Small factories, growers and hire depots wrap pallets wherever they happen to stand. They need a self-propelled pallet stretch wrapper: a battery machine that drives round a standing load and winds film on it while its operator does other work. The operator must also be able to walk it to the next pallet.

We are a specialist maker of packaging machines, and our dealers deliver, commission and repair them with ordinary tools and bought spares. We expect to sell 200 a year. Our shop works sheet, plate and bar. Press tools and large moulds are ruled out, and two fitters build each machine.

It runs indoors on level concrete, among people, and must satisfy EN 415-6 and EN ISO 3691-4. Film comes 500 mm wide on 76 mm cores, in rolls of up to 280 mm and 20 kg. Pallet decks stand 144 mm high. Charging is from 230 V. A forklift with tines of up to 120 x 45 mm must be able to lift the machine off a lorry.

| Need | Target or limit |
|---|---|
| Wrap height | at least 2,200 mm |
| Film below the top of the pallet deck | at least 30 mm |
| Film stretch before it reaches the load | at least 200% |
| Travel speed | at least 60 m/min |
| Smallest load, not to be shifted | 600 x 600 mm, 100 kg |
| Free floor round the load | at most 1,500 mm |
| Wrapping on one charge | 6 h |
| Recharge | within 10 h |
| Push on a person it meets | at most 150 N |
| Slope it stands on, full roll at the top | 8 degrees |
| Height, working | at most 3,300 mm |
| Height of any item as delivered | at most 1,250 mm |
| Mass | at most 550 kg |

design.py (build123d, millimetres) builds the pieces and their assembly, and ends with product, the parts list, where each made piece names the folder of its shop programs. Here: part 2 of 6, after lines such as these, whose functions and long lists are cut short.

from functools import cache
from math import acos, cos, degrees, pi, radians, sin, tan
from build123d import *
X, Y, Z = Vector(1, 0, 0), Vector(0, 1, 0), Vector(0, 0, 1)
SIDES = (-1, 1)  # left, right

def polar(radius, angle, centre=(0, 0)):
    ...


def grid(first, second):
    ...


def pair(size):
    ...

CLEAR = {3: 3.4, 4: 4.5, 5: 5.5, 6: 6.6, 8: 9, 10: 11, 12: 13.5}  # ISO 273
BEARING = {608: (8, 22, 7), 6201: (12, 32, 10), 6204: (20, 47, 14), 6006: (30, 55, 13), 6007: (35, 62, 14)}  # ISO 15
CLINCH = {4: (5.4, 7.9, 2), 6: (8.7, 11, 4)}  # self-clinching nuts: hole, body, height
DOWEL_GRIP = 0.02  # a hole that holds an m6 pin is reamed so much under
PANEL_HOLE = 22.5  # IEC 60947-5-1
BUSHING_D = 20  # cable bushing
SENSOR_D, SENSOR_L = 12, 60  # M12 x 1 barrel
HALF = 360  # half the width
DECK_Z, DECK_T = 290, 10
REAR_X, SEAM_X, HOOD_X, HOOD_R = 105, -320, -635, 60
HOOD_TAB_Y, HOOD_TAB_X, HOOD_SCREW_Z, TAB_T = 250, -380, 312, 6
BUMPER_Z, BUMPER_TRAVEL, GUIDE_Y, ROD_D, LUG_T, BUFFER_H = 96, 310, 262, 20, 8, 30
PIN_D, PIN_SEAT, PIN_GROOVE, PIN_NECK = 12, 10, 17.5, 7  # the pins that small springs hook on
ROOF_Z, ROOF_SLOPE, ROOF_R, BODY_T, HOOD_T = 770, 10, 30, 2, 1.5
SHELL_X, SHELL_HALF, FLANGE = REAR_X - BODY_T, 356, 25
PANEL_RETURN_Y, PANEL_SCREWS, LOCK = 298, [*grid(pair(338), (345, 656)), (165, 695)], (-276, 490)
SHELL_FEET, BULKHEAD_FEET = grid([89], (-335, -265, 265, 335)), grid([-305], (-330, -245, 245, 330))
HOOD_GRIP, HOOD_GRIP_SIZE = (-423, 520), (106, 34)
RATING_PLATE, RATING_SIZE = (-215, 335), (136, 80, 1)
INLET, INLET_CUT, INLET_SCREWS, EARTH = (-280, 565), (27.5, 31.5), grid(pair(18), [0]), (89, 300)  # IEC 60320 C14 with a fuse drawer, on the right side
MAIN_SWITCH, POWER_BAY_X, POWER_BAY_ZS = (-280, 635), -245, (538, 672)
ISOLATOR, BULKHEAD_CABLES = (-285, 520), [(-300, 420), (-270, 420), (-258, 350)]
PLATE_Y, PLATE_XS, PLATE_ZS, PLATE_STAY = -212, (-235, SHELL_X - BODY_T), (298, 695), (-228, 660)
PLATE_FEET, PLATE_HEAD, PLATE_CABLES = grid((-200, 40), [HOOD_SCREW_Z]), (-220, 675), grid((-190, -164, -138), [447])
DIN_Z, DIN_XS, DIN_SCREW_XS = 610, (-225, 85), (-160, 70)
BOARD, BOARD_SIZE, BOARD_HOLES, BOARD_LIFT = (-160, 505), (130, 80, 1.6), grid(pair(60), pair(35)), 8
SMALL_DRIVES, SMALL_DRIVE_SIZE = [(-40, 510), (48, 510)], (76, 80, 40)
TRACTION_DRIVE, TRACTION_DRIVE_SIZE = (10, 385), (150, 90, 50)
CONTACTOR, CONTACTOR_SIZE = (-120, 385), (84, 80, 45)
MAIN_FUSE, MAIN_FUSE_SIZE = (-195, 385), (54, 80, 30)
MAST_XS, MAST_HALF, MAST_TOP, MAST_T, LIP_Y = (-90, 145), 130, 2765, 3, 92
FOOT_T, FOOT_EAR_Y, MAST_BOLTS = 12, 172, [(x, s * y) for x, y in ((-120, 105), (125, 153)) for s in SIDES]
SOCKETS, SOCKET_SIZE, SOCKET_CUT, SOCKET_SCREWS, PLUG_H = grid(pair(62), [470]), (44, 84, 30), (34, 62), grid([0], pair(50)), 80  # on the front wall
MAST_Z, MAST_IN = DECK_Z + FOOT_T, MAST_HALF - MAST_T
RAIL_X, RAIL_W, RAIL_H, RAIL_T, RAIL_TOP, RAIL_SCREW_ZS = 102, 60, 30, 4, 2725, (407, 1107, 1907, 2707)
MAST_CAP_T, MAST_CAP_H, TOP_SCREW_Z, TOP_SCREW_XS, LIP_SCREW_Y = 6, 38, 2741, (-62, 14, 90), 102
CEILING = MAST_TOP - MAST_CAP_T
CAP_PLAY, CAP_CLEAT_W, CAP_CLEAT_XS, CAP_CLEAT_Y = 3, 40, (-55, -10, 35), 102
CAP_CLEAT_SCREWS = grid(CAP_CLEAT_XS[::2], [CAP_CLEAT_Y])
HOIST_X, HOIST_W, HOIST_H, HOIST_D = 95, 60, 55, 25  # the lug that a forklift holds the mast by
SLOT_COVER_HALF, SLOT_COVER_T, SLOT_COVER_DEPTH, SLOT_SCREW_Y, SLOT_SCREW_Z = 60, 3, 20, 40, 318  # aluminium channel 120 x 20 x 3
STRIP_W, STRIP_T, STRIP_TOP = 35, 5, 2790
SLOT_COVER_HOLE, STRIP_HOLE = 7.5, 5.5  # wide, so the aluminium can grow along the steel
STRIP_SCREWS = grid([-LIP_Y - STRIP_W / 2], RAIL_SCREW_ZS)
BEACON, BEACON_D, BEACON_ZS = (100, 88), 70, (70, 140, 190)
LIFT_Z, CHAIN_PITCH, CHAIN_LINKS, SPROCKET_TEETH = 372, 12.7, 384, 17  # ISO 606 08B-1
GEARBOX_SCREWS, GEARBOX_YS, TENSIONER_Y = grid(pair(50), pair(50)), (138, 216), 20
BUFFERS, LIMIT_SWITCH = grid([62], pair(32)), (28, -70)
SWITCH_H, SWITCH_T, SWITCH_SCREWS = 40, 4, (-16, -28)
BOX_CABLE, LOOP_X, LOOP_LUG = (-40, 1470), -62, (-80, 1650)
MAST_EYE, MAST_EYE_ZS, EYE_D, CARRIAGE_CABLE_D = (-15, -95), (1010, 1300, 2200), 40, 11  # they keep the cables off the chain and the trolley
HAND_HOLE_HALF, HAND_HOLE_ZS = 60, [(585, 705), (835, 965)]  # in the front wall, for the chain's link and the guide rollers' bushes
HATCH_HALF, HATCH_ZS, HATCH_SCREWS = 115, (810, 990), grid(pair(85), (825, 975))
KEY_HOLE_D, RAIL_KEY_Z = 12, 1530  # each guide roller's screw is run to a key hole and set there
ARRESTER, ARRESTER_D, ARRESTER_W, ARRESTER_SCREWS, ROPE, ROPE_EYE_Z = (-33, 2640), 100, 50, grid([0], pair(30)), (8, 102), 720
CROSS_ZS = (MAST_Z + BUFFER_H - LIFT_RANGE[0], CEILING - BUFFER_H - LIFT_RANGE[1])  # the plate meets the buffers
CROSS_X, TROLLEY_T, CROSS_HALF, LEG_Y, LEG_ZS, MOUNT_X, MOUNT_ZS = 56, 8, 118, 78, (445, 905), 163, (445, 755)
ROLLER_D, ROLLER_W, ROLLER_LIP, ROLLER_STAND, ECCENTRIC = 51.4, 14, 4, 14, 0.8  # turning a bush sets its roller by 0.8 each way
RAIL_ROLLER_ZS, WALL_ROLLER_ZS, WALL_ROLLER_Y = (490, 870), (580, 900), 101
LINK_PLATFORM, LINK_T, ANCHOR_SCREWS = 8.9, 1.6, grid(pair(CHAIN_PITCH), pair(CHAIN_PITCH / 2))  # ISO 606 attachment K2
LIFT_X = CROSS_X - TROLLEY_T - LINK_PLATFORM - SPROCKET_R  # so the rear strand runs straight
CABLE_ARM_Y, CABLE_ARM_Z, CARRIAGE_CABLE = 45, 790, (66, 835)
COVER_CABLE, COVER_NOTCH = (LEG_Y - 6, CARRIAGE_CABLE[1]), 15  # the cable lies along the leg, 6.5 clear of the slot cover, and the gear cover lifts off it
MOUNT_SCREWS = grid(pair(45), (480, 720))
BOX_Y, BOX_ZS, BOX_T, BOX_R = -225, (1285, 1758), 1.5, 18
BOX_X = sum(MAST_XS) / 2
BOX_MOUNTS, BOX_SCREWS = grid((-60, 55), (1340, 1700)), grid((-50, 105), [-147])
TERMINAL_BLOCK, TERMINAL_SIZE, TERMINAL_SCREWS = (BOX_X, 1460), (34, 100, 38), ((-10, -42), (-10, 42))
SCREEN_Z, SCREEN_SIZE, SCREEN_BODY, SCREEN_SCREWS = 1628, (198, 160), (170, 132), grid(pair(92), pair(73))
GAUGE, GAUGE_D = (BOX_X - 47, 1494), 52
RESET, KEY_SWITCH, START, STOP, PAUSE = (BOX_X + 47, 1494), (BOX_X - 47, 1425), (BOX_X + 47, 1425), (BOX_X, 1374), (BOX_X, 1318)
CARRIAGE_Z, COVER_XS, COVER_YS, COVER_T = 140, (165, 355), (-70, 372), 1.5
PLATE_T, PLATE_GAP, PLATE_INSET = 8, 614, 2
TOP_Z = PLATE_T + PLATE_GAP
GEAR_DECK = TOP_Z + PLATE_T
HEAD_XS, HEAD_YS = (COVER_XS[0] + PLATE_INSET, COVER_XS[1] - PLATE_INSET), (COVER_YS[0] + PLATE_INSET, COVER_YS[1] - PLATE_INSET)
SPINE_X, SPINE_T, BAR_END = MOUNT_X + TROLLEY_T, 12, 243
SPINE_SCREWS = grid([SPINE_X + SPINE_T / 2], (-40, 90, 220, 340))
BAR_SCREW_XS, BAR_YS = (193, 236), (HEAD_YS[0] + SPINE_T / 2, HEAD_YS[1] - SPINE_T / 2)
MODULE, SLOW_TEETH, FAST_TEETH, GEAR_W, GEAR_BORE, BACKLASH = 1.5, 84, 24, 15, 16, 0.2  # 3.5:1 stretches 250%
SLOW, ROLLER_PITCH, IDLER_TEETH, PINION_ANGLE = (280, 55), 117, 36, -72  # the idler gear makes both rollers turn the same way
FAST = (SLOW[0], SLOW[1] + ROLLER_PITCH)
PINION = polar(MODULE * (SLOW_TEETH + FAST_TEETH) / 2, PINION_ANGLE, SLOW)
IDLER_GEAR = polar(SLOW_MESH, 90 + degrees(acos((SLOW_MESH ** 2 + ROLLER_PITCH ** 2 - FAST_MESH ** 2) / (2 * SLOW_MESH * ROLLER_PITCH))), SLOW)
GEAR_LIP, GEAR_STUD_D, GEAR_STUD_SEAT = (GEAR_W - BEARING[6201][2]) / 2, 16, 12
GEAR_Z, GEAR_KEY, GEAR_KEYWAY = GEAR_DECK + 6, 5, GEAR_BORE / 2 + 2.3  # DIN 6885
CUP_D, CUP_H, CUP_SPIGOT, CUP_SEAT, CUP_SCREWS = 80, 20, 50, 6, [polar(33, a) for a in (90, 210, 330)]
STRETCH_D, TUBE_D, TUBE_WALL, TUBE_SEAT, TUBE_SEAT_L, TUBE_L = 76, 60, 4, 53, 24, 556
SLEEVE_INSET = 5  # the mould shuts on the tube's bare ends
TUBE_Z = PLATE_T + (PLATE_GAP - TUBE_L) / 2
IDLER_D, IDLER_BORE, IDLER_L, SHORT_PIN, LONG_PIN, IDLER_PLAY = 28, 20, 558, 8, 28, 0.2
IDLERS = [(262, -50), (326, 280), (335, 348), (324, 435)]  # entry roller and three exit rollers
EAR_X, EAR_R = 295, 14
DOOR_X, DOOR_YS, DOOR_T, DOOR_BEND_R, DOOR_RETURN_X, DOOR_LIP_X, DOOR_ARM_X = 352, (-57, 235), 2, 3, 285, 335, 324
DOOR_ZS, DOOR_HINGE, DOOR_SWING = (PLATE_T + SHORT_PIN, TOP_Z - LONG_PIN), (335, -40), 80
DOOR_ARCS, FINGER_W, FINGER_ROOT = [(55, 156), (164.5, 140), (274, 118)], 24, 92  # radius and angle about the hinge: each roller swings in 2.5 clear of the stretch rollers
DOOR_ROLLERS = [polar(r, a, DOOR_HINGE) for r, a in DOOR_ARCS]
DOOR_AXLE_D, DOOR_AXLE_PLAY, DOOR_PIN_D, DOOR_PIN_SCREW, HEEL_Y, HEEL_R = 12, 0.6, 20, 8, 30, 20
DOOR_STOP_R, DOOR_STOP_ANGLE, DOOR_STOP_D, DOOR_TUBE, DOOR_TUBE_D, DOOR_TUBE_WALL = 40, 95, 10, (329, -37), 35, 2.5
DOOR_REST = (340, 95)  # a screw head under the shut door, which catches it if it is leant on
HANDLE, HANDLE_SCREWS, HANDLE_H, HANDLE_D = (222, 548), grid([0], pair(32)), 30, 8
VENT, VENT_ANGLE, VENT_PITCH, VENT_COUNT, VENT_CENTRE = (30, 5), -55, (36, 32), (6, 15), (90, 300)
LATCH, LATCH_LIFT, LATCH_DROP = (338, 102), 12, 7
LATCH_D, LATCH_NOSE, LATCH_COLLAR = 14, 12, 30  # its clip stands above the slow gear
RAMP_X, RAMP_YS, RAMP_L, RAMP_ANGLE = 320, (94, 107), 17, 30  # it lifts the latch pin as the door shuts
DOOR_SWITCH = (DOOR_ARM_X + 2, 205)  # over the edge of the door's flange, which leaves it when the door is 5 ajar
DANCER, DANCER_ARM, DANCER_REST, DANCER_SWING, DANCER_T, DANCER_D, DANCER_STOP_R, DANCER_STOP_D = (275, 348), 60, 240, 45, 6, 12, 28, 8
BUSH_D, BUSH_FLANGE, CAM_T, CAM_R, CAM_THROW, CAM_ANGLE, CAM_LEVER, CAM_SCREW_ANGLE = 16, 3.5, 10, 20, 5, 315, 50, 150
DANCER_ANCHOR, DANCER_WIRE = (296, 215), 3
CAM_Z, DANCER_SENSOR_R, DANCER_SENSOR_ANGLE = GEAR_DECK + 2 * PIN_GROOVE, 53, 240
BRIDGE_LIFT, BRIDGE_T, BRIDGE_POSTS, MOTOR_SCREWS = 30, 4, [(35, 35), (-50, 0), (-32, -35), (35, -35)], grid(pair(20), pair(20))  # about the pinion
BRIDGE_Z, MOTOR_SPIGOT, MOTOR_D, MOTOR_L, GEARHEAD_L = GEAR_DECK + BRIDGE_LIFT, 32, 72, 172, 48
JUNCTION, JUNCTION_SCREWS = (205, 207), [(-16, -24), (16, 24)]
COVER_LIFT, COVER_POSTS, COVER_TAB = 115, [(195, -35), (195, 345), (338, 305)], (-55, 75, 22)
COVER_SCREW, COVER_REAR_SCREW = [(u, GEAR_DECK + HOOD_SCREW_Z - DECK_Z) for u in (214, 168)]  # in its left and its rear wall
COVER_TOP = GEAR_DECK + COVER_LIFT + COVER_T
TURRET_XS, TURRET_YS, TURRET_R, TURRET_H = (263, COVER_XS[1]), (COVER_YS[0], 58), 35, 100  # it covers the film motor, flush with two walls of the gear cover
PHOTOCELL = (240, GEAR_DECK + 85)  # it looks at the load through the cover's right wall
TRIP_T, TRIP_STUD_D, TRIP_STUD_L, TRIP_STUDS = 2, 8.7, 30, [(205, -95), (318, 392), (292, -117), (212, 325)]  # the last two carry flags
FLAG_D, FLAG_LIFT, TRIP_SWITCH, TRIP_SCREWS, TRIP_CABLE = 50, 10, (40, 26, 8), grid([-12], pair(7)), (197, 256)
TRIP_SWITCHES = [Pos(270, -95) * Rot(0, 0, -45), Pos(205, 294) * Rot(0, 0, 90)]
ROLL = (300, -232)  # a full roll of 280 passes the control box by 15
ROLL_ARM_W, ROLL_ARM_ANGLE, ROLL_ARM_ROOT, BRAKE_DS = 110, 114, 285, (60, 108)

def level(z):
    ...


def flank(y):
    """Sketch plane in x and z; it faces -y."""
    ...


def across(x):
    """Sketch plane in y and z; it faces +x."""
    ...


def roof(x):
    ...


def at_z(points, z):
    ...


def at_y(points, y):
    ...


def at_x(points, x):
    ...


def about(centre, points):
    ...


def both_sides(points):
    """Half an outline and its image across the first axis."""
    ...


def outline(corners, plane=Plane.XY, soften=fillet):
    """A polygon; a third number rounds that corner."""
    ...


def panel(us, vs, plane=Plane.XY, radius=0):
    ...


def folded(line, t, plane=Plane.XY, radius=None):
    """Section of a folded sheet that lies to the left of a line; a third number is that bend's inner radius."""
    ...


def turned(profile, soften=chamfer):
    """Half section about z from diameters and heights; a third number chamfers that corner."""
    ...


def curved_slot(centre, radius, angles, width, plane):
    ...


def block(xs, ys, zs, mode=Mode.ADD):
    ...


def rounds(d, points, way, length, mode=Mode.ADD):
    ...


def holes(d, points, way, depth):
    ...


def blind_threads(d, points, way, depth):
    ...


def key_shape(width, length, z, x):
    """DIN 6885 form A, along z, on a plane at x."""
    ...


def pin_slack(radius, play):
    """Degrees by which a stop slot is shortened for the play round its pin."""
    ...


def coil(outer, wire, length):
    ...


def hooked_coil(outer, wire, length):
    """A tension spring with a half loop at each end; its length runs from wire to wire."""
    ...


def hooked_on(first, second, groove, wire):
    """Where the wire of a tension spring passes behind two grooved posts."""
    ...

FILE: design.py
@cache
def make_bulkhead():
    top, half, back = roof(SEAM_X) - BODY_T / cos(radians(ROOF_SLOPE)), HALF - BODY_T, SEAM_X + FLANGE
    with BuildPart() as part:
        extrude(panel(pair(half - 2 * BODY_T), (DECK_Z + 2 * BODY_T, top), across(SEAM_X)), BODY_T)
        extrude(folded([(back, half), (SEAM_X, half), (SEAM_X, -half), (back, -half)], BODY_T, level(DECK_Z + 8)), top - DECK_Z - 14)
        extrude(folded([(SEAM_X, DECK_Z + FLANGE), (SEAM_X, DECK_Z), (back, DECK_Z)], BODY_T, flank(0)), half - 8, both=True)
        extrude(outline([(-231, DECK_Z), (231, DECK_Z), (231, 560, 20), (-231, 560, 20)], across(SEAM_X)), FLANGE, mode=Mode.SUBTRACT)  # for the batteries
        holes(CLEAR[6], at_z(BULKHEAD_FEET, DECK_Z), Z, BODY_T)
        holes(BUSHING_D, at_x(BULKHEAD_CABLES, SEAM_X), X, BODY_T)
        holes(CLINCH[4][0], at_x(about(ISOLATOR, grid([0], pair(20))), SEAM_X), X, BODY_T)
        extrude(panel((back - 12, POWER_BAY_X + 10), (POWER_BAY_ZS[0] - 10, POWER_BAY_ZS[1] + 10), flank(half), 6), BODY_T)  # carries the inlet and the main switch
        with BuildSketch(flank(half)):
            with Locations(INLET):
                Rectangle(*INLET_CUT)
        extrude(amount=BODY_T, mode=Mode.SUBTRACT)
        holes(CLEAR[3], at_y(about(INLET, INLET_SCREWS), half), -Y, BODY_T)
        holes(PANEL_HOLE, at_y([MAIN_SWITCH], half), -Y, BODY_T)
    return part.part


@cache
def make_plate_stay():  # from the bulkhead to the electrical plate's upper front corner
    x, z = PLATE_HEAD
    with BuildPart() as part:
        extrude(outline([(SEAM_X + BODY_T, z - 30), (x + 14, z - 14, 8), (x + 14, z + 14, 8), (SEAM_X + BODY_T, z + 14)], flank(0)), -TAB_T)
        holes(6, [(x, 0, z)], Y, TAB_T)
    return part.part


def side_panel(side):
    inner, edge, start, reach = HALF - BODY_T, REAR_X - 2 * BODY_T, SEAM_X, PANEL_RETURN_Y if side < 0 else MAST_HALF + 5
    with BuildPart() as part:
        face = outline([(start, DECK_Z + 1), (edge, DECK_Z + 1), (edge, roof(edge), ROOF_R - BODY_T), (start, roof(start))], flank(-inner))
        extrude(face, BODY_T)
        extrude(folded([(edge - 10, -HALF), (REAR_X, -HALF), (REAR_X, -reach)], BODY_T, level(DECK_Z + 6)), ROOF_Z - ROOF_R - DECK_Z - 12)
        holes(CLEAR[6], at_x([(-abs(y), z) for y, z in PANEL_SCREWS if y * side > 0], REAR_X), -X, BODY_T)
        holes(19.2, at_y([LOCK], -HALF), Y, BODY_T)
        if side > 0:
            extrude(panel((start - 10, POWER_BAY_X), POWER_BAY_ZS, flank(-inner), 6), BODY_T, mode=Mode.SUBTRACT)
            extrude(panel((-FOOT_EAR_Y - 5, 0), (0, MAST_Z + 16), across(REAR_X), 5), -BODY_T, mode=Mode.SUBTRACT)  # passes the mast's rear bolt
            mirror(about=Plane.XZ, mode=Mode.REPLACE)
    return part.part


@cache
def make_left_panel():
    return side_panel(-1)


@cache
def make_right_panel():
    return side_panel(1)


HOOD_END = SEAM_X - 1
HOOD_ROOF = Plane((HOOD_END, 0, roof(HOOD_END) - HOOD_T), x_dir=(1, 0, tan(radians(ROOF_SLOPE))), z_dir=(-tan(radians(ROOF_SLOPE)), 0, 1))


@cache
def make_hood_wall():
    with BuildPart() as part:
        extrude(folded([(HOOD_END, HALF), (HOOD_X, HALF), (HOOD_X, -HALF), (HOOD_END, -HALF)], HOOD_T, level(DECK_Z), HOOD_R - HOOD_T), ROOF_Z - DECK_Z)
        split(bisect_by=HOOD_ROOF, keep=Keep.BOTTOM)
        with BuildSketch(Plane.XZ):
            with Locations(HOOD_GRIP):
                Rectangle(*HOOD_GRIP_SIZE)
        extrude(amount=HALF, both=True, mode=Mode.SUBTRACT)
        holes(CLEAR[6], at_x(grid(pair(HOOD_TAB_Y), [HOOD_SCREW_Z]), HOOD_X), X, HOOD_T)
        extrude(outline([(-110, DECK_Z), (-80, DECK_Z), (-80, DECK_Z + 24, 8), (-110, DECK_Z + 24, 8)], across(HOOD_X)), HOOD_T, mode=Mode.SUBTRACT)  # cable notch
    return part.part


@cache
def make_hood_top():
    length = (HOOD_END - HOOD_X) / cos(radians(ROOF_SLOPE))
    with BuildPart() as part:
        extrude(outline(both_sides([(0, HALF), (-length, HALF, HOOD_R)])), HOOD_T)
    return part.part


@cache
def make_rating_plate():
    with BuildPart() as part:
        extrude(panel(pair(RATING_SIZE[0] / 2), pair(RATING_SIZE[1] / 2), radius=3), RATING_SIZE[2])
    return part.part


def ears(size):
    """Where the two screws of a unit on the electrical plate stand."""
    return grid(pair(size[0] / 2 - 6), [0])


UNIT_SCREWS = [p for centre, size in [*[(c, SMALL_DRIVE_SIZE) for c in SMALL_DRIVES], (TRACTION_DRIVE, TRACTION_DRIVE_SIZE), (CONTACTOR, CONTACTOR_SIZE), (MAIN_FUSE, MAIN_FUSE_SIZE)]
               for p in about(centre, ears(size))]
PLATE_NUTS = UNIT_SCREWS + grid(DIN_SCREW_XS, [DIN_Z])


@cache
def make_electrical_plate():
    back, (first, last) = PLATE_Y + BODY_T, PLATE_XS
    with BuildPart() as part:
        extrude(folded([(last, PLATE_Y - 30), (last, back), (first, back)], BODY_T, level(PLATE_ZS[0])), PLATE_ZS[1] - PLATE_ZS[0])
        holes(11, at_y([*PLATE_FEET, PLATE_HEAD], PLATE_Y), Y, BODY_T)  # wide, for the welded tabs
        holes(CLINCH[4][0], at_y(PLATE_NUTS, PLATE_Y), Y, BODY_T)
        holes(BUSHING_D, at_y(PLATE_CABLES, PLATE_Y), Y, BODY_T)
        holes(4.2, at_y(about(BOARD, BOARD_HOLES), PLATE_Y), Y, BODY_T)
        holes(CLINCH[6][0], [(last, *PLATE_STAY)], -X, BODY_T)
    return part.part


@cache
def make_interface_board():
    with BuildPart() as part:
        extrude(panel(pair(BOARD_SIZE[0] / 2), pair(BOARD_SIZE[1] / 2)), BOARD_SIZE[2])
        holes(3.2, at_z(BOARD_HOLES, 0), Z, BOARD_SIZE[2])
    return part.part


# ---- Mast and lift
LIFT_AXIS = (LIFT_X, LIFT_Z)
LIFT_CUP_SCREWS = about(LIFT_AXIS, [(x, -z) for x, z in CUP_SCREWS])
SWITCH_HOLES = about(LIMIT_SWITCH, grid(SWITCH_SCREWS, [0]))
SOCKET_HOLES = [p for centre in SOCKETS for p in about(centre, SOCKET_SCREWS)]


def mast_half(side):
    front, rear = MAST_XS
    with BuildPart() as part:
        line = [(front, 0), (front, side * MAST_HALF), (rear, side * MAST_HALF), (rear, side * LIP_Y)]
        extrude(folded(line[::-side], MAST_T, level(MAST_Z)), MAST_TOP - MAST_Z)
        wall, inward = side * MAST_HALF, -side * Y
        with BuildSketch(flank(wall)):
            with Locations(*grid(TOP_SCREW_XS if side < 0 else CAP_CLEAT_XS, [TOP_SCREW_Z])):
                SlotOverall(9, CLEAR[6])
            with Locations(*grid([RAIL_X], RAIL_SCREW_ZS)):
                SlotOverall(8, CLEAR[5], rotation=90)
        extrude(amount=side * MAST_T, mode=Mode.SUBTRACT)
        for zs in HAND_HOLE_ZS:
            extrude(panel(pair(HAND_HOLE_HALF), zs, across(front), 20), MAST_T, mode=Mode.SUBTRACT)
        holes(CLINCH[6][0], at_x(HATCH_SCREWS, front), X, MAST_T)
        holes(CLINCH[4][0], at_x(SOCKET_HOLES, front), X, MAST_T)
        holes(KEY_HOLE_D, [(front, side * WALL_ROLLER_Y, WALL_ROLLER_ZS[1])], X, MAST_T)
        holes(KEY_HOLE_D, [(RAIL_X, wall, RAIL_KEY_Z)], inward, MAST_T)
        if side < 0:
            holes(CUP_SPIGOT + 0.3, at_y([LIFT_AXIS], wall), inward, MAST_T)
            holes(CLEAR[6], at_y(LIFT_CUP_SCREWS, wall), inward, MAST_T)
            holes(16, at_y(about(LIFT_AXIS, GEARBOX_SCREWS), wall), inward, MAST_T)  # for the driver to the gearmotor's screws
            holes(CLINCH[6][0], at_y(BOX_MOUNTS, wall), inward, MAST_T)
            holes(CLINCH[4][0], at_y(about(TERMINAL_BLOCK, TERMINAL_SCREWS), wall), inward, MAST_T)
            holes(BUSHING_D, at_y([BOX_CABLE], wall), inward, MAST_T)
            holes(CLINCH[4][0], at_x(STRIP_SCREWS, rear), -X, MAST_T)
            with BuildSketch(across(front)):
                with Locations(SOCKETS[0]):
                    RectangleRounded(*SOCKET_CUT, 3)
            extrude(amount=MAST_T, mode=Mode.SUBTRACT)
        else:
            holes(90, at_y([LIFT_AXIS], wall), inward, MAST_T)
            holes(CLEAR[8], at_y(about(LIFT_AXIS, GEARBOX_SCREWS) + about(ARRESTER, ARRESTER_SCREWS), wall), inward, MAST_T)
            with BuildSketch(across(rear)):
                with Locations((LIP_SCREW_Y, TOP_SCREW_Z)):
                    SlotOverall(10, CLEAR[6])
            extrude(amount=-MAST_T, mode=Mode.SUBTRACT)
    return part.part


@cache
def make_left_mast_half():
    return mast_half(-1)


@cache
def make_right_mast_half():
    return mast_half(1)


@cache
def make_hatch_cover():
    with BuildPart() as part:
        extrude(panel(pair(HATCH_HALF), HATCH_ZS, across(0), 8), -HOOD_T)
        holes(CLEAR[6], at_x(HATCH_SCREWS, 0), -X, HOOD_T)
    return part.part


@cache
def make_mast_foot():
    front, rear = MAST_XS
    with BuildPart() as part:
        side, toe = MAST_HALF + 6, MAST_BOLTS[0][0] - 20
        half = [(rear, FOOT_EAR_Y, 8), (REAR_X + 2, FOOT_EAR_Y, 8), (REAR_X + 2, side), (toe, side, 8), (toe, 82, 8), (front - 6, 82)]
        extrude(outline(both_sides(half)), FOOT_T)
        holes(CLEAR[12], at_z(MAST_BOLTS, 0), Z, FOOT_T)
        holes(8, at_z(BUFFERS, 0), Z, FOOT_T)
        holes(5, at_z(SWITCH_HOLES, 0), Z, FOOT_T)
    return part.part


@cache
def make_slot_cover_tab():
    half = SLOT_COVER_HALF - 6
    with BuildPart() as part:
        extrude(outline([(-half, MAST_Z), (half, MAST_Z), (half, SLOT_SCREW_Z + 12, 5), (-half, SLOT_SCREW_Z + 12, 5)], across(0)), -TAB_T)
        holes(6, at_x(grid(pair(SLOT_SCREW_Y), [SLOT_SCREW_Z]), 0), -X, TAB_T)
    return part.part


@cache
def make_guide_rail():
    with BuildPart() as part:
        block(pair(RAIL_W / 2), (0, RAIL_H), (MAST_Z, RAIL_TOP))
        block(pair(RAIL_W / 2 - RAIL_T), (RAIL_T, RAIL_H), (MAST_Z, RAIL_TOP), Mode.SUBTRACT)
        holes(5, at_y(grid([0], RAIL_SCREW_ZS), 0), Y, RAIL_T)
        holes(KEY_HOLE_D, [(0, 0, RAIL_KEY_Z)], Y, RAIL_T)
    return part.part


@cache
def make_mast_cap():
    front, rear, t = MAST_XS[0] + MAST_T + CAP_PLAY, MAST_XS[1] - MAST_T, MAST_CAP_T
    side, rim, screw = MAST_IN, t - MAST_CAP_H, TOP_SCREW_Z - CEILING
    with BuildPart() as part:
        extrude(folded([(rear, rim), (rear, t), (front, t), (front, rim)], t, flank(0)), side - 2.5 * t, both=True)
        extrude(folded([(side - CAP_PLAY, t), (-side, t), (-side, rim)], t, across(front + 2.5 * t - CAP_PLAY)), rear - front - 5 * t + CAP_PLAY)
        holes(6, at_y(grid(TOP_SCREW_XS, [screw]), -side), Y, t)
        holes(14, at_z(CAP_CLEAT_SCREWS, 0), Z, t)
        holes(6, at_x(grid((*pair(SLOT_SCREW_Y), LIP_SCREW_Y), [screw]), rear), -X, t)
        holes(CLEAR[8], at_z(grid([LIFT_X], pair(TENSIONER_Y)), 0), Z, t)
        holes(8, at_z(BUFFERS, 0), Z, t)
        holes(5, at_z(SWITCH_HOLES, 0), Z, t)
        holes(16, [(*BEACON, 0)], Z, t)
        for y in pair(SLOT_COVER_HALF - SLOT_COVER_T / 2):  # for the slot cover's legs
            block((MAST_XS[1] - SLOT_COVER_DEPTH - 1, rear), (y - t / 2, y + t / 2), (rim, t), Mode.SUBTRACT)
    return part.part


@cache
def make_lifting_lug():  # on the mast cap, for a forklift's sling
    half = HOIST_W / 2
    with BuildPart() as part:
        extrude(outline([(-half, 0), (half, 0), (half, HOIST_H, 20), (-half, HOIST_H, 20)], flank(0)), TROLLEY_T / 2, both=True)
        holes(HOIST_D, [(0, -TROLLEY_T / 2, 30)], Y, TROLLEY_T)
    return part.part


@cache
def make_cap_cleat():  # on the right wall, under the cap
    t, (start, _, end) = MAST_CAP_T, CAP_CLEAT_XS
    with BuildPart() as part:
        extrude(folded([(MAST_IN, t - MAST_CAP_H), (MAST_IN, 0), (MAST_IN - CAP_CLEAT_W, 0)], t, across(start - 13)), end - start + 26)
        holes(6, at_y(grid(CAP_CLEAT_XS, [TOP_SCREW_Z - CEILING]), MAST_IN), -Y, t)
        holes(8, at_z(CAP_CLEAT_SCREWS, 0), -Z, t)
    return part.part


SLOT_COVER_X = MAST_XS[1] - MAST_T  # its inner face


@cache
def make_slot_cover():
    wall, zs = SLOT_COVER_T, (MAST_Z + 1, MAST_TOP)
    with BuildPart() as part:
        block((wall - SLOT_COVER_DEPTH, wall), pair(SLOT_COVER_HALF), zs)
        block((wall - SLOT_COVER_DEPTH, 0), pair(SLOT_COVER_HALF - wall), zs, Mode.SUBTRACT)
        holes(SLOT_COVER_HOLE, at_x(grid(pair(SLOT_SCREW_Y), (SLOT_SCREW_Z, TOP_SCREW_Z)), 0), X, wall)
    return part.part


@cache
def make_corner_strip():
    with BuildPart() as part:
        block((0, STRIP_T), (-LIP_Y - STRIP_W, -LIP_Y), (MAST_Z, STRIP_TOP))
        holes(STRIP_HOLE, at_x(STRIP_SCREWS, 0), X, STRIP_T)
    return part.part


LIFT_JOURNAL = CUP_SEAT - MAST_IN
SPROCKET_KEY, GEARBOX_KEY = (8, 25, 10, 8.5), (6, 40, sum(GEARBOX_YS) / 2, 5.5)  # width, length, middle, floor


@cache
def make_lift_shaft():
    shoulder, end = LIFT_JOURNAL + 14, GEARBOX_YS[1] + 0.2
    with BuildPart() as part:
        revolve(turned([(0, LIFT_JOURNAL), (20, LIFT_JOURNAL, 1), (20, shoulder), (24.96, shoulder, 0.5), (24.96, GEARBOX_YS[0], 0.5), (17.96, GEARBOX_YS[0]), (17.96, end, 1), (0, end)]), Axis.Z)
        extrude(key_shape(*SPROCKET_KEY), 8, mode=Mode.SUBTRACT)
        extrude(key_shape(*GEARBOX_KEY), 8, mode=Mode.SUBTRACT)
        blind_threads(8, [(0, 0, end)], -Z, 17)
    return part.part


@cache
def make_idler_axle():
    half = [(15, 5.6), (12, 5.6), (12, 7.1), (15, 7.1), (15, TENSIONER_Y + 11, 1), (0, TENSIONER_Y + 11)]
    with BuildPart() as part:
        revolve(turned(both_sides(half)), Axis.Z)
        holes(8, [(0, -7.5, z) for z in pair(TENSIONER_Y)], Y, 15)
    return part.part


@cache
def make_switch_bracket():
    with BuildPart() as part:
        extrude(folded([(-38, 0), (SWITCH_T, 0), (SWITCH_T, SWITCH_H + 14)], SWITCH_T, flank(0)), 15, both=True)
        holes(SENSOR_D, [(0, 0, SWITCH_H)], X, SWITCH_T)
        holes(CLEAR[5], at_z(grid(SWITCH_SCREWS, [0]), 0), Z, SWITCH_T)
    return part.part


# ---- Trolley
@cache
def make_trolley_plate():
    with BuildPart() as part:
        extrude(panel(pair(CROSS_HALF), CROSS_ZS, across(0), 8), TROLLEY_T)
        for zs in ((470, 615), (685, 770), (860, 935)):
            extrude(panel(pair(52), zs, across(0), 15), TROLLEY_T, mode=Mode.SUBTRACT)
        holes(8, at_x(grid(pair(WALL_ROLLER_Y), WALL_ROLLER_ZS), 0), X, TROLLEY_T)
        holes(BUSHING_D, at_x([CARRIAGE_CABLE], 0), X, TROLLEY_T)
    return part.part


@cache
def make_trolley_leg():
    with BuildPart() as part:
        first, (low, high) = CROSS_X + TROLLEY_T, LEG_ZS
        extrude(outline([(first, low), (MOUNT_X, low), (MOUNT_X, high, 8), (first, high)], flank(TROLLEY_T / 2)), TROLLEY_T)
        extrude(panel((88, 136), (540, 820), flank(TROLLEY_T / 2), 20), TROLLEY_T, mode=Mode.SUBTRACT)
        holes(8, at_y(grid([RAIL_X], RAIL_ROLLER_ZS), -TROLLEY_T / 2), Y, TROLLEY_T)
    return part.part


@cache
def make_mounting_plate():
    with BuildPart() as part:
        extrude(panel(pair(LEG_Y + TROLLEY_T), MOUNT_ZS, across(0), 4), TROLLEY_T)
        extrude(panel(pair(50), (515, 685), across(0), 15), TROLLEY_T, mode=Mode.SUBTRACT)
        holes(8, at_x(MOUNT_SCREWS, 0), X, TROLLEY_T)
    return part.part


def cable_eye(reach, hole=BUSHING_D):
    half = hole / 2 + 7
    extrude(outline([(0, -half), (0, half), (-reach - half, half, 8), (-reach - half, -half, 8)]), TAB_T)
    holes(hole, [(-reach, 0, 0)], Z, TAB_T)


@cache
def make_mast_eye():
    with BuildPart() as part:
        cable_eye(MAST_IN + MAST_EYE[1], EYE_D)
    return part.part


@cache
def make_chain_carrier():  # holds the moving end of the energy chain
    with BuildPart() as part:
        cable_eye(CROSS_X - LOOP_X)
    return part.part


@cache
def make_chain_lug():  # holds its fixed end
    with BuildPart() as part:
        cable_eye(LOOP_X - MAST_XS[0] - MAST_T)
    return part.part


@cache
def make_chain_anchor():
    with BuildPart() as part:
        extrude(panel(pair(24), pair(18), across(0), 4), TROLLEY_T)
        holes(4, at_x(ANCHOR_SCREWS, 0), X, TROLLEY_T)
    return part.part


@cache
def make_rope_lug():  # takes the fall arrester's rope
    with BuildPart() as part:
        extrude(outline(both_sides([(ROPE[0] - 15, 15, 12), (CROSS_X, 30)]), flank(0)), TROLLEY_T / 2, both=True)
        holes(12, [(ROPE[0], -TROLLEY_T / 2, 0)], Y, TROLLEY_T)
    return part.part


@cache
def make_guide_roller():  # its lip is caught between the bearing and the bush
    with BuildPart() as part:
        revolve(turned([(26, 0), (ROLLER_D, 0, 1.5), (ROLLER_D, ROLLER_W, 1.5), (31.91, ROLLER_W, 0.5), (31.91, ROLLER_LIP), (26, ROLLER_LIP)]), Axis.Z)
    return part.part


def roller_bush_blank():
    collar, end = ROLLER_STAND - ROLLER_LIP - 0.5, ROLLER_STAND + 10.1
    with BuildPart() as part:
        revolve(turned([(0, 0), (30, 0, 0.5), (30, collar, 0.5), (18, collar), (18, ROLLER_STAND), (11.99, ROLLER_STAND), (11.99, end, 0.3), (0, end)]), Axis.Z)
    return part.part


@cache
def make_roller_bush():
    with BuildPart() as part:
        add(roller_bush_blank())
        holes(8.2, [(ECCENTRIC, 0, 0)], Z, 2 * ROLLER_STAND)
        holes(4, [(ECCENTRIC, -15, 4.5)], Y, 30)  # for a tommy bar, through the mast's slot or its hatch
    return part.part


# ---- Control box
BOX_BACK = -MAST_HALF - 0.5
BOX_INSIDE = (BOX_ZS[0] + BOX_T, BOX_ZS[1] - BOX_T)
BOX_LINE = [(MAST_XS[0], BOX_BACK), (MAST_XS[0], BOX_Y), (MAST_XS[1], BOX_Y), (MAST_XS[1], BOX_BACK)]


@cache
def make_box_cover():
    with BuildPart() as part:
        extrude(folded(BOX_LINE, BOX_T, level(BOX_INSIDE[0]), BOX_R - BOX_T), BOX_INSIDE[1] - BOX_INSIDE[0])
        with BuildSketch(flank(BOX_Y)):
            with Locations((BOX_X, SCREEN_Z)):
                Rectangle(SCREEN_BODY[0] + 1, SCREEN_BODY[1] + 1)
        extrude(amount=-BOX_T, mode=Mode.SUBTRACT)
        holes(CLEAR[4], at_y(about((BOX_X, SCREEN_Z), SCREEN_SCREWS), BOX_Y), Y, BOX_T)
        holes(GAUGE_D + 0.5, at_y([GAUGE], BOX_Y), Y, BOX_T)
        holes(PANEL_HOLE, at_y([RESET, KEY_SWITCH, START, STOP, PAUSE], BOX_Y), Y, BOX_T)
    return part.part


@cache
def make_box_end():
    with BuildPart() as part:
        extrude(outline([BOX_LINE[0], (*BOX_LINE[1], BOX_R), (*BOX_LINE[2], BOX_R), BOX_LINE[3]]), BOX_T)
        holes(CLEAR[4], at_z(BOX_SCREWS, 0), Z, BOX_T)
    return part.part


@cache
def make_box_back():
    (low, high), lip = BOX_INSIDE, -MAST_HALF - FLANGE
    with BuildPart() as part:
        extrude(folded([(lip, low), (-MAST_HALF, low), (-MAST_HALF, high), (lip, high)], BODY_T, across(BOX_X)), (MAST_XS[1] - MAST_XS[0]) / 2 - 4, both=True)
        holes(CLEAR[6], at_y(BOX_MOUNTS, -MAST_HALF), -Y, BODY_T)
        holes(CLEAR[4], at_y(about(TERMINAL_BLOCK, TERMINAL_SCREWS), -MAST_HALF), -Y, BODY_T)
        holes(BUSHING_D + 8, at_y([BOX_CABLE], -MAST_HALF), -Y, BODY_T)
        holes(KEY_HOLE_D, [(RAIL_X, -MAST_HALF, RAIL_KEY_Z)], -Y, BODY_T)
        holes(CLINCH[4][0], at_z(BOX_SCREWS, low), Z, high - low)
    return part.part


# ---- Film carriage
CARRIAGE = Pos(0, 0, CARRIAGE_Z)
FRAME_SCREWS = grid(BAR_SCREW_XS, BAR_YS)
STRETCH_CUP_SCREWS = about(SLOW, CUP_SCREWS) + about(FAST, CUP_SCREWS)
TRIP_SWITCH_HOLES = [tuple((seat * Pos(p)).position)[:2] for seat in TRIP_SWITCHES for p in TRIP_SCREWS]
DOOR_STOP = polar(DOOR_STOP_R, DOOR_STOP_ANGLE, DOOR_HINGE)
DANCER_STOP = polar(DANCER_STOP_R, DANCER_REST + DANCER_SWING / 2, DANCER)
DANCER_ROLLER = polar(DANCER_ARM, DANCER_REST, DANCER)
CAM_PIN = polar(CAM_LEVER, CAM_ANGLE, DANCER)
DANCER_SENSOR_HOLES = [polar(DANCER_SENSOR_R - s, DANCER_SENSOR_ANGLE, DANCER) for s in SWITCH_SCREWS]
EAR = [(HEAD_XS[1], HEAD_YS[1]), *about(IDLERS[-1], [(EAR_R, EAR_R)]), *about(IDLERS[-1], [(-EAR_R, EAR_R)]), (EAR_X, HEAD_YS[1])]
RIGHT_END = [*[(*p, 10) for p in EAR], (HEAD_XS[0], HEAD_YS[1], 3)]

ROLL_ARM = [*[polar(ROLL_ARM_W / 2, ROLL_ARM_ANGLE + a, ROLL) for a in (90, -90)], (ROLL_ARM_ROOT, HEAD_YS[0], 10)]  # it reaches into the roll base from behind


def head_plate(left_end):
    """What the two plates share; they are bored as a pair."""
    extrude(outline(left_end + RIGHT_END), PLATE_T)
    holes(CUP_SPIGOT, at_z([SLOW, FAST], 0), Z, PLATE_T)
    holes(BUSH_D, at_z([DANCER], 0), Z, PLATE_T)
    holes(CLEAR[6], at_z(SPINE_SCREWS + FRAME_SCREWS + STRETCH_CUP_SCREWS, 0), Z, PLATE_T)
    holes(CLEAR[5], at_z(IDLERS, 0), Z, PLATE_T)


@cache
def make_bottom_plate():
    with BuildPart() as part:
        head_plate([(HEAD_XS[0], HEAD_YS[0], 10), *ROLL_ARM, (HEAD_XS[1], HEAD_YS[0], 8)])
        rounds(ROLL_ARM_W, at_z([ROLL], 0), Z, PLATE_T)  # the spindle's seat, inside the roll base
        holes(11, at_z(TRIP_STUDS, 0), Z, PLATE_T)  # loose, so the trip plate can tilt
        holes(CLEAR[5], at_z([DOOR_HINGE], 0), Z, PLATE_T)
        holes(DOOR_STOP_D - DOWEL_GRIP, at_z([DOOR_STOP], 0), Z, PLATE_T)
        holes(CLEAR[10], at_z([ROLL], 0), Z, PLATE_T)
        holes(6, at_z([DOOR_REST], 0), Z, PLATE_T)
        holes(4, at_z(TRIP_SWITCH_HOLES, 0), Z, PLATE_T)
    return part.part


@cache
def make_top_plate():
    with BuildPart() as part:
        head_plate([(HEAD_XS[0], HEAD_YS[0], 3), (HEAD_XS[1], HEAD_YS[0], 8)])
        holes(6, at_z(COVER_POSTS + about(PINION, BRIDGE_POSTS), 0), Z, PLATE_T)
        holes(DANCER_STOP_D - DOWEL_GRIP, at_z([DANCER_STOP], 0), Z, PLATE_T)
        holes(PIN_SEAT - DOWEL_GRIP, at_z([DANCER_ANCHOR], 0), Z, PLATE_T)
        holes(GEAR_STUD_SEAT - DOWEL_GRIP, at_z([IDLER_GEAR], 0), Z, PLATE_T)
        holes(5, at_z(DANCER_SENSOR_HOLES, 0), Z, PLATE_T)
        holes(4, at_z(about(JUNCTION, JUNCTION_SCREWS), 0), Z, PLATE_T)
        holes(SENSOR_D, at_z([DOOR_SWITCH], 0), Z, PLATE_T)
        holes(CLEAR[DOOR_PIN_SCREW], at_z([DOOR_HINGE], 0), Z, PLATE_T)
        holes(LATCH_NOSE + 0.2, at_z([LATCH], 0), Z, PLATE_T)
        holes(BUSHING_D, at_z([TRIP_CABLE], 0), Z, PLATE_T)
    return part.part


@cache
def make_spine():
    with BuildPart() as part:
        block((0, SPINE_T), HEAD_YS, (0, PLATE_GAP))
        holes(CLEAR[8], [(0, y, z - CARRIAGE_Z - PLATE_T) for y, z in MOUNT_SCREWS], X, SPINE_T)
        for z, way in ((0, Z), (PLATE_GAP, -Z)):
            blind_threads(6, [(SPINE_T / 2, y, z) for _, y in SPINE_SCREWS], way, 15)
    return part.part


@cache
def make_side_bar():
    with BuildPart() as part:
        block((SPINE_X + SPINE_T, BAR_END), pair(SPINE_T / 2), (0, PLATE_GAP))
        for z, way in ((0, Z), (PLATE_GAP, -Z)):
            blind_threads(6, at_z(grid(BAR_SCREW_XS, [0]), z), way, 15)
    return part.part


@cache
def make_bearing_housing():  # for a 6204
    spigot = CUP_SPIGOT - 0.04
    with BuildPart() as part:
        revolve(turned([(40, -5), (spigot, -5, 0.5), (spigot, 0), (CUP_D, 0, 0.5), (CUP_D, CUP_H, 3), (46.99, CUP_H, 0.5), (46.99, CUP_SEAT), (40, CUP_SEAT)]), Axis.Z)
        holes(6, at_z(CUP_SCREWS, 0), Z, CUP_H)
    return part.part


@cache
def make_roller_tube():
    bore, end = TUBE_D - 2 * TUBE_WALL, TUBE_L / 2
    with BuildPart() as part:
        revolve(turned(both_sides([(TUBE_D, end), (TUBE_SEAT, end, 0.5), (TUBE_SEAT, end - TUBE_SEAT_L), (bore, end - TUBE_SEAT_L)])), Axis.Z)
    return part.part


@cache
def make_roller_sleeve():  # vulcanised on its tube
    return coil(STRETCH_D, (STRETCH_D - TUBE_D) / 2, TUBE_L - 2 * SLEEVE_INSET)


JOURNAL_SHOULDER = TUBE_Z - PLATE_T - CUP_H  # from the tube's end to its bearing
JOURNAL_PLUG = [(0, -20), (TUBE_SEAT + 0.09, -20, 1), (TUBE_SEAT + 0.09, 0), (TUBE_D - 1, 0), (TUBE_D - 1, 3, 0.5), (27, 3)]
GEAR_SEAT = GEAR_Z - TUBE_Z - TUBE_L


def gear_key(z):
    return GEAR_KEY, 12, z + GEAR_W / 2, GEAR_BORE / 2 - 3


def gear_seat(z):
    """Keyway and end thread of a shaft whose gear stands on a shoulder at z."""
    extrude(key_shape(*gear_key(z)), 5, mode=Mode.SUBTRACT)
    blind_threads(6, [(0, 0, z + GEAR_W - 0.5)], -Z, 12)


@cache
def make_foot_journal():
    with BuildPart() as part:
        revolve(turned([*JOURNAL_PLUG, (27, JOURNAL_SHOULDER), (20.01, JOURNAL_SHOULDER), (20.01, JOURNAL_SHOULDER + 14, 1), (0, JOURNAL_SHOULDER + 14)]), Axis.Z)
    return part.part


@cache
def make_drive_journal():
    shoulder, end, seat = JOURNAL_SHOULDER - 0.6, GEAR_SEAT + GEAR_W - 0.5, GEAR_BORE - 0.03  # the upper bearing slides on it by 0.6
    with BuildPart() as part:
        revolve(turned([*JOURNAL_PLUG, (27, shoulder), (19.99, shoulder), (19.99, GEAR_SEAT, 0.5), (seat, GEAR_SEAT), (seat, end, 0.5), (0, end)]), Axis.Z)
        gear_seat(GEAR_SEAT)
    return part.part


def toothed(teeth):
    """Involute teeth at 20 degrees; the first lies on the x axis."""
    pitch = MODULE * teeth / 2
    base, root, tip = pitch * cos(radians(20)), pitch - 1.25 * MODULE, pitch + MODULE
    unrolled = lambda r: tan(acos(base / r)) - acos(base / r)
    half = lambda r: ((pi * MODULE / 2 - BACKLASH) / 2 / pitch + unrolled(pitch) - unrolled(max(r, base))) * 180 / pi
    start = max(base, root)
    with BuildSketch() as sketch:
        with BuildLine():
            for k in range(teeth):
                middle = 360 * k / teeth
                for way in SIDES:
                    ThreePointArc(*[polar(r, middle + way * half(r)) for r in (start, pitch, tip)])
                    if start > root:
                        Line(polar(root, middle + way * half(root)), polar(start, middle + way * half(start)))
                RadiusArc(polar(tip, middle + half(tip)), polar(tip, middle - half(tip)), tip)
                RadiusArc(polar(root, middle + 360 / teeth - half(root)), polar(root, middle + half(root)), root)
        make_face()
    return sketch.sketch


def spur_gear(teeth):  # induction hardened, the bore ground afterwards
    with BuildPart() as part:
        extrude(toothed(teeth), GEAR_W, dir=Z)
        holes(GEAR_BORE, [(0, 0, 0)], Z, GEAR_W)
        block((0, GEAR_KEYWAY), pair(GEAR_KEY / 2), (0, GEAR_W), Mode.SUBTRACT)  # DIN 6885
    return part.part


def meshing(driver, driver_teeth, driver_turn, centre, teeth):
    """The angle at which a gear's teeth lie in the gaps of its driver."""
    way = X.get_signed_angle(Vector(centre) - Vector(driver), Z)
    return (way + 180 + (180 + (way - driver_turn) * driver_teeth) / teeth) % (360 / teeth)


@cache
def make_slow_gear():
    return spur_gear(SLOW_TEETH)


@cache
def make_fast_gear():  # also the motor's pinion
    return spur_gear(FAST_TEETH)


IDLER_GEAR_SEAT = BEARING[6201][1] - 0.01


def idler_gear_bore(seat=IDLER_GEAR_SEAT):  # for a 6201, which is pressed in up to the lip
    lip = GEAR_W - GEAR_LIP
    return turned([(0, 0), (seat + 1, 0), (seat, 0.5), (seat, lip), (28, lip), (28, GEAR_W), (0, GEAR_W)])


@cache
def make_idler_gear():
    with BuildPart() as part:
        extrude(toothed(IDLER_TEETH), GEAR_W, dir=Z)
        revolve(idler_gear_bore(), Axis.Z, mode=Mode.SUBTRACT)
    return part.part


GEAR_RACE_Z = GEAR_Z + GEAR_LIP - GEAR_DECK


@cache
def make_gear_stud():  # pressed in up to its collar
    spigot, journal, end = GEAR_STUD_SEAT + 0.03, BEARING[6201][0] - 0.01, GEAR_RACE_Z + BEARING[6201][2] - 0.3
    with BuildPart() as part:
        revolve(turned([(0, -PLATE_T), (spigot, -PLATE_T, 0.6), (spigot, 0), (GEAR_STUD_D, 0), (GEAR_STUD_D, GEAR_RACE_Z), (journal, GEAR_RACE_Z), (journal, end, 0.5), (0, end)]), Axis.Z)
        blind_threads(6, [(0, 0, end)], -Z, 12)
    return part.part


@cache
def make_motor_bridge():
    with BuildPart() as part:
        extrude(panel((-59, 44), pair(44), radius=8), BRIDGE_T)
        holes(MOTOR_SPIGOT + 0.15, [(0, 0, 0)], Z, BRIDGE_T)
        holes(CLEAR[6], at_z(BRIDGE_POSTS, 0), Z, BRIDGE_T)
        holes(CLEAR[5], at_z(MOTOR_SCREWS, 0), Z, BRIDGE_T)
    return part.part


@cache
def make_idler_roller():
    end, seat = IDLER_L / 2, 7 + IDLER_PLAY
    with BuildPart() as part:
        revolve(turned(both_sides([(IDLER_D, end, 0.5), (21.99, end, 0.3), (21.99, end - seat), (IDLER_BORE, end - seat)])), Axis.Z)
    return part.part


def roller_pin(collar, d=12, screw=5, depth=12):
    with BuildPart() as part:
        revolve(turned([(0, 0), (d, 0, 0.3), (d, collar), (8.005, collar), (8.005, collar + 7, 0.4), (0, collar + 7)]), Axis.Z)
        if collar > depth:
            blind_threads(screw, [(0, 0, 0)], Z, depth)
        else:
            holes(screw, [(0, 0, 0)], Z, collar + 7)
    return part.part


@cache
def make_short_pin():
    return roller_pin(SHORT_PIN)


@cache
def make_long_pin():
    return roller_pin(LONG_PIN)


@cache
def make_door_pin():  # leaves the door 1 of end play
    return roller_pin(LONG_PIN - 1, DOOR_PIN_D, DOOR_PIN_SCREW, 2 * DOOR_PIN_SCREW)


@cache
def make_door_axle():  # runs right through a door roller and keeps its bearings square on the thin fingers
    end, shoulder, journal = IDLER_L / 2 + SHORT_PIN, (IDLER_L - DOOR_AXLE_PLAY) / 2 - IDLER_PLAY - BEARING[608][2], BEARING[608][0] - 0.01
    with BuildPart() as part:
        revolve(turned(both_sides([(0, end), (journal, end, 0.5), (journal, shoulder), (DOOR_AXLE_D, shoulder)])), Axis.Z)
        for way in SIDES:
            blind_threads(5, [(0, 0, way * end)], -way * Z, 10)
    return part.part


@cache
def make_door():
    (left, right), (low, high), t = DOOR_YS, DOOR_ZS, DOOR_T
    relief = DOOR_BEND_R + 1.5 * t
    start, end = left + relief, right - relief
    with BuildPart() as part:
        extrude(folded([(DOOR_ARM_X, low), (DOOR_X, low), (DOOR_X, high), (DOOR_ARM_X, high)], t, flank(end), DOOR_BEND_R), end - start)
        extrude(folded([(DOOR_RETURN_X, left), (DOOR_X, left), (DOOR_X, right), (DOOR_LIP_X, right)], t, level(low + relief), DOOR_BEND_R), high - low - 2 * relief)
        with BuildSketch(across(DOOR_X)):
            with Locations(VENT_CENTRE):
                with GridLocations(*VENT_PITCH, *VENT_COUNT):
                    SlotOverall(*VENT, rotation=VENT_ANGLE)
        extrude(amount=-t, mode=Mode.SUBTRACT)
        holes(CLEAR[4], at_x(about(HANDLE, HANDLE_SCREWS), DOOR_X), -X, t)
        heel = [(DOOR_ARM_X, start), (DOOR_RETURN_X + 2, start), *[(*polar(DOOR_ARCS[0][0] + 12, a, DOOR_HINGE), 10) for a in (165, 140, 115)], (DOOR_ARM_X, HEEL_Y)]
        for z in (low, high - t):  # a heel and two fingers carry the door rollers in past the stretch rollers
            extrude(outline(heel, level(z)), t)
            for radius, angle in DOOR_ARCS[1:]:
                extrude(curved_slot(DOOR_HINGE, radius, (FINGER_ROOT, angle), FINGER_W, level(z)), t)
        fillet(part.edges().filter_by(Axis.Z).filter_by_position(Axis.Y, HEEL_Y - 1, HEEL_Y + 1), HEEL_R)
        ramp = [(DOOR_ARM_X, high), (RAMP_X, high), polar(RAMP_L, 180 + RAMP_ANGLE, (RAMP_X, high))]
        extrude(folded(ramp, t, flank(RAMP_YS[1]), DOOR_BEND_R), RAMP_YS[1] - RAMP_YS[0])
        holes(8.3, at_z([DOOR_HINGE], low), Z, high - low)
        holes(CLEAR[5], at_z(DOOR_ROLLERS, low), Z, high - low)
        holes(LATCH_NOSE + 0.4, at_z([LATCH], high), -Z, t)
        slack = pin_slack(DOOR_STOP_R, 0.6)
        extrude(curved_slot(DOOR_HINGE, DOOR_STOP_R, (DOOR_STOP_ANGLE + slack, DOOR_STOP_ANGLE + DOOR_SWING - slack), DOOR_STOP_D + 0.6, level(low)), t, mode=Mode.SUBTRACT)
    return part.part


@cache
def make_door_tube():  # carries the film's pull on the lower fingers up to the latch
    return coil(DOOR_TUBE_D, DOOR_TUBE_WALL, DOOR_ZS[1] - DOOR_ZS[0] - 2 * DOOR_T)


LATCH_TOP = COVER_LIFT + COVER_T + 1  # where the knob sits, above the top plate
LATCH_SPRING = (18, 1.4, COVER_LIFT - LATCH_COLLAR)


@cache
def make_latch_pin():  # from the top plate's upper face
    tip, shoulder = DOOR_ZS[1] - LATCH_DROP - GEAR_DECK, COVER_LIFT - LATCH_LIFT
    low, high = LATCH_COLLAR - 1.3, LATCH_COLLAR + 0.1  # groove for DIN 6799 12
    with BuildPart() as part:
        revolve(turned([(0, tip), (LATCH_NOSE, tip, 1), (LATCH_NOSE, 0), (LATCH_D, 0), (LATCH_D, low), (12, low), (12, high), (LATCH_D, high),
                        (LATCH_D, shoulder), (8, shoulder), (8, LATCH_TOP), (4.5, LATCH_TOP),
                        (4.5, LATCH_TOP + 2), (6, LATCH_TOP + 2), (6, LATCH_TOP + 9, 0.7), (0, LATCH_TOP + 9)]), Axis.Z)
    return part.part


@cache
def make_latch_spring():
    return coil(*LATCH_SPRING)


@cache
def make_dancer_shaft():
    with BuildPart() as part:
        rounds(DANCER_D, [(0, 0, 1)], Z, CAM_Z + CAM_T + 1)
        holes(4.1, [(*polar(DANCER_D / 2, CAM_SCREW_ANGLE), CAM_Z + CAM_T / 2)], polar(-1, CAM_SCREW_ANGLE), DANCER_D)  # for the dog point of the cam's screw
    return part.part


@cache
def make_dancer_arm():
    with BuildPart() as part:
        extrude(outline(both_sides([(-14, 11, 8), (DANCER_STOP_R, 24, 15), (DANCER_ARM + 10, 9, 8)])), DANCER_T)
        holes(DANCER_D + 0.2, [(0, 0, 0)], Z, DANCER_T)
        holes(CLEAR[5], [(DANCER_ARM, 0, 0)], Z, DANCER_T)
        swing = DANCER_SWING / 2 - pin_slack(DANCER_STOP_R, 0.6)
        extrude(curved_slot((0, 0), DANCER_STOP_R, pair(swing), DANCER_STOP_D + 0.6, Plane.XY), DANCER_T, mode=Mode.SUBTRACT)
    return part.part


@cache
def make_dancer_cam():  # the eccentric rim draws 3.6 mm away from the sensor over the swing
    with BuildPart() as part:
        with BuildSketch():
            with Locations(polar(CAM_THROW, CAM_ANGLE)):
                Circle(CAM_R)
            SlotCenterPoint(polar(CAM_LEVER / 2, CAM_ANGLE), polar(CAM_LEVER, CAM_ANGLE), 22)
        extrude(amount=CAM_T)
        holes(DANCER_D, [(0, 0, 0)], Z, CAM_T)
        holes(PIN_SEAT - DOWEL_GRIP, [(*polar(CAM_LEVER, CAM_ANGLE), 0)], Z, CAM_T)
        holes(6, [(0, 0, CAM_T / 2)], polar(1, CAM_SCREW_ANGLE), CAM_R)
    return part.part


@cache
def make_spring_pin():  # pressed in up to its shoulder
    seat, low, high = PIN_SEAT + 0.03, PIN_GROOVE - 1.8, PIN_GROOVE + 1.8
    with BuildPart() as part:
        revolve(turned([(0, -LUG_T), (seat, -LUG_T, 0.6), (seat, 0), (PIN_D, 0), (PIN_D, low), (PIN_NECK, low), (PIN_NECK, high), (PIN_D, high), (PIN_D, high + 3, 0.5), (0, high + 3)]), Axis.Z)
    return part.part


DANCER_ENDS = hooked_on(*[Vector(*p, CARRIAGE_Z + GEAR_DECK + PIN_GROOVE) for p in (CAM_PIN, DANCER_ANCHOR)], PIN_NECK, DANCER_WIRE)
DANCER_SPRING = (26, DANCER_WIRE, (DANCER_ENDS[1] - DANCER_ENDS[0]).length)


@cache
def make_dancer_spring():
    return hooked_coil(*DANCER_SPRING)


def cable_notch(width, foot, x):  # open downward
    y, z = COVER_CABLE[0], COVER_CABLE[1] - CARRIAGE_Z
    with BuildSketch(across(x)) as sketch:
        with Locations((y, z)):
            Circle(width / 2)
            Rectangle(width, z - foot, align=(Align.CENTER, Align.MAX))
    return sketch.sketch


@cache
def make_gear_cover():
    (front, rear), (left, right), t = COVER_XS, COVER_YS, COVER_T
    rim, top, (tab_from, tab_to, tab_drop) = TOP_Z + 2, COVER_TOP, COVER_TAB
    with BuildPart() as part:
        extrude(folded([(rear, rim), (rear, top), (front, top), (front, rim)], t, flank(right - 2 * t)), right - left - 4 * t)
        extrude(folded([(right, rim), (right, top), (left, top), (left, rim)], t, across(front + 2 * t)), rear - front - 4 * t)
        extrude(outline([(tab_from, rim), (tab_from, rim - tab_drop, 4), (tab_to, rim - tab_drop, 4), (tab_to, rim)], across(rear)), -t)
        block((EAR_X - 6, rear), (right - t, right), (rim, GEAR_DECK + 1), Mode.SUBTRACT)  # over the top plate's ear
        holes(CLEAR[6], at_z(COVER_POSTS, top), -Z, t)
        holes(CLEAR[6], at_y([COVER_SCREW], left), Y, t)
        holes(CLEAR[6], at_x([COVER_REAR_SCREW], rear), -X, t)
        holes(8.5, at_z([LATCH], top), -Z, t)
        holes(MOTOR_D + 6, at_z([PINION], top), -Z, t)
        holes(18.4, at_y([PHOTOCELL], right), -Y, t)
        extrude(cable_notch(COVER_NOTCH, rim, front), t, mode=Mode.SUBTRACT)
    return part.part


@cache
def make_turret_wall():  # its welded seam faces the mast
    (front, rear), (left, right), r, seam = TURRET_XS, TURRET_YS, TURRET_R - COVER_T, sum(TURRET_YS) / 2
    with BuildPart() as part:
        line = [(front, seam - 0.1), (front, left, r), (rear, left, r), (rear, right, r), (front, right, r), (front, seam + 0.1)]
        extrude(folded(line, COVER_T), TURRET_H - COVER_T)
    return part.part


@cache
def make_turret_top():
    with BuildPart() as part:
        extrude(panel(TURRET_XS, TURRET_YS, radius=TURRET_R), COVER_T)
    return part.part
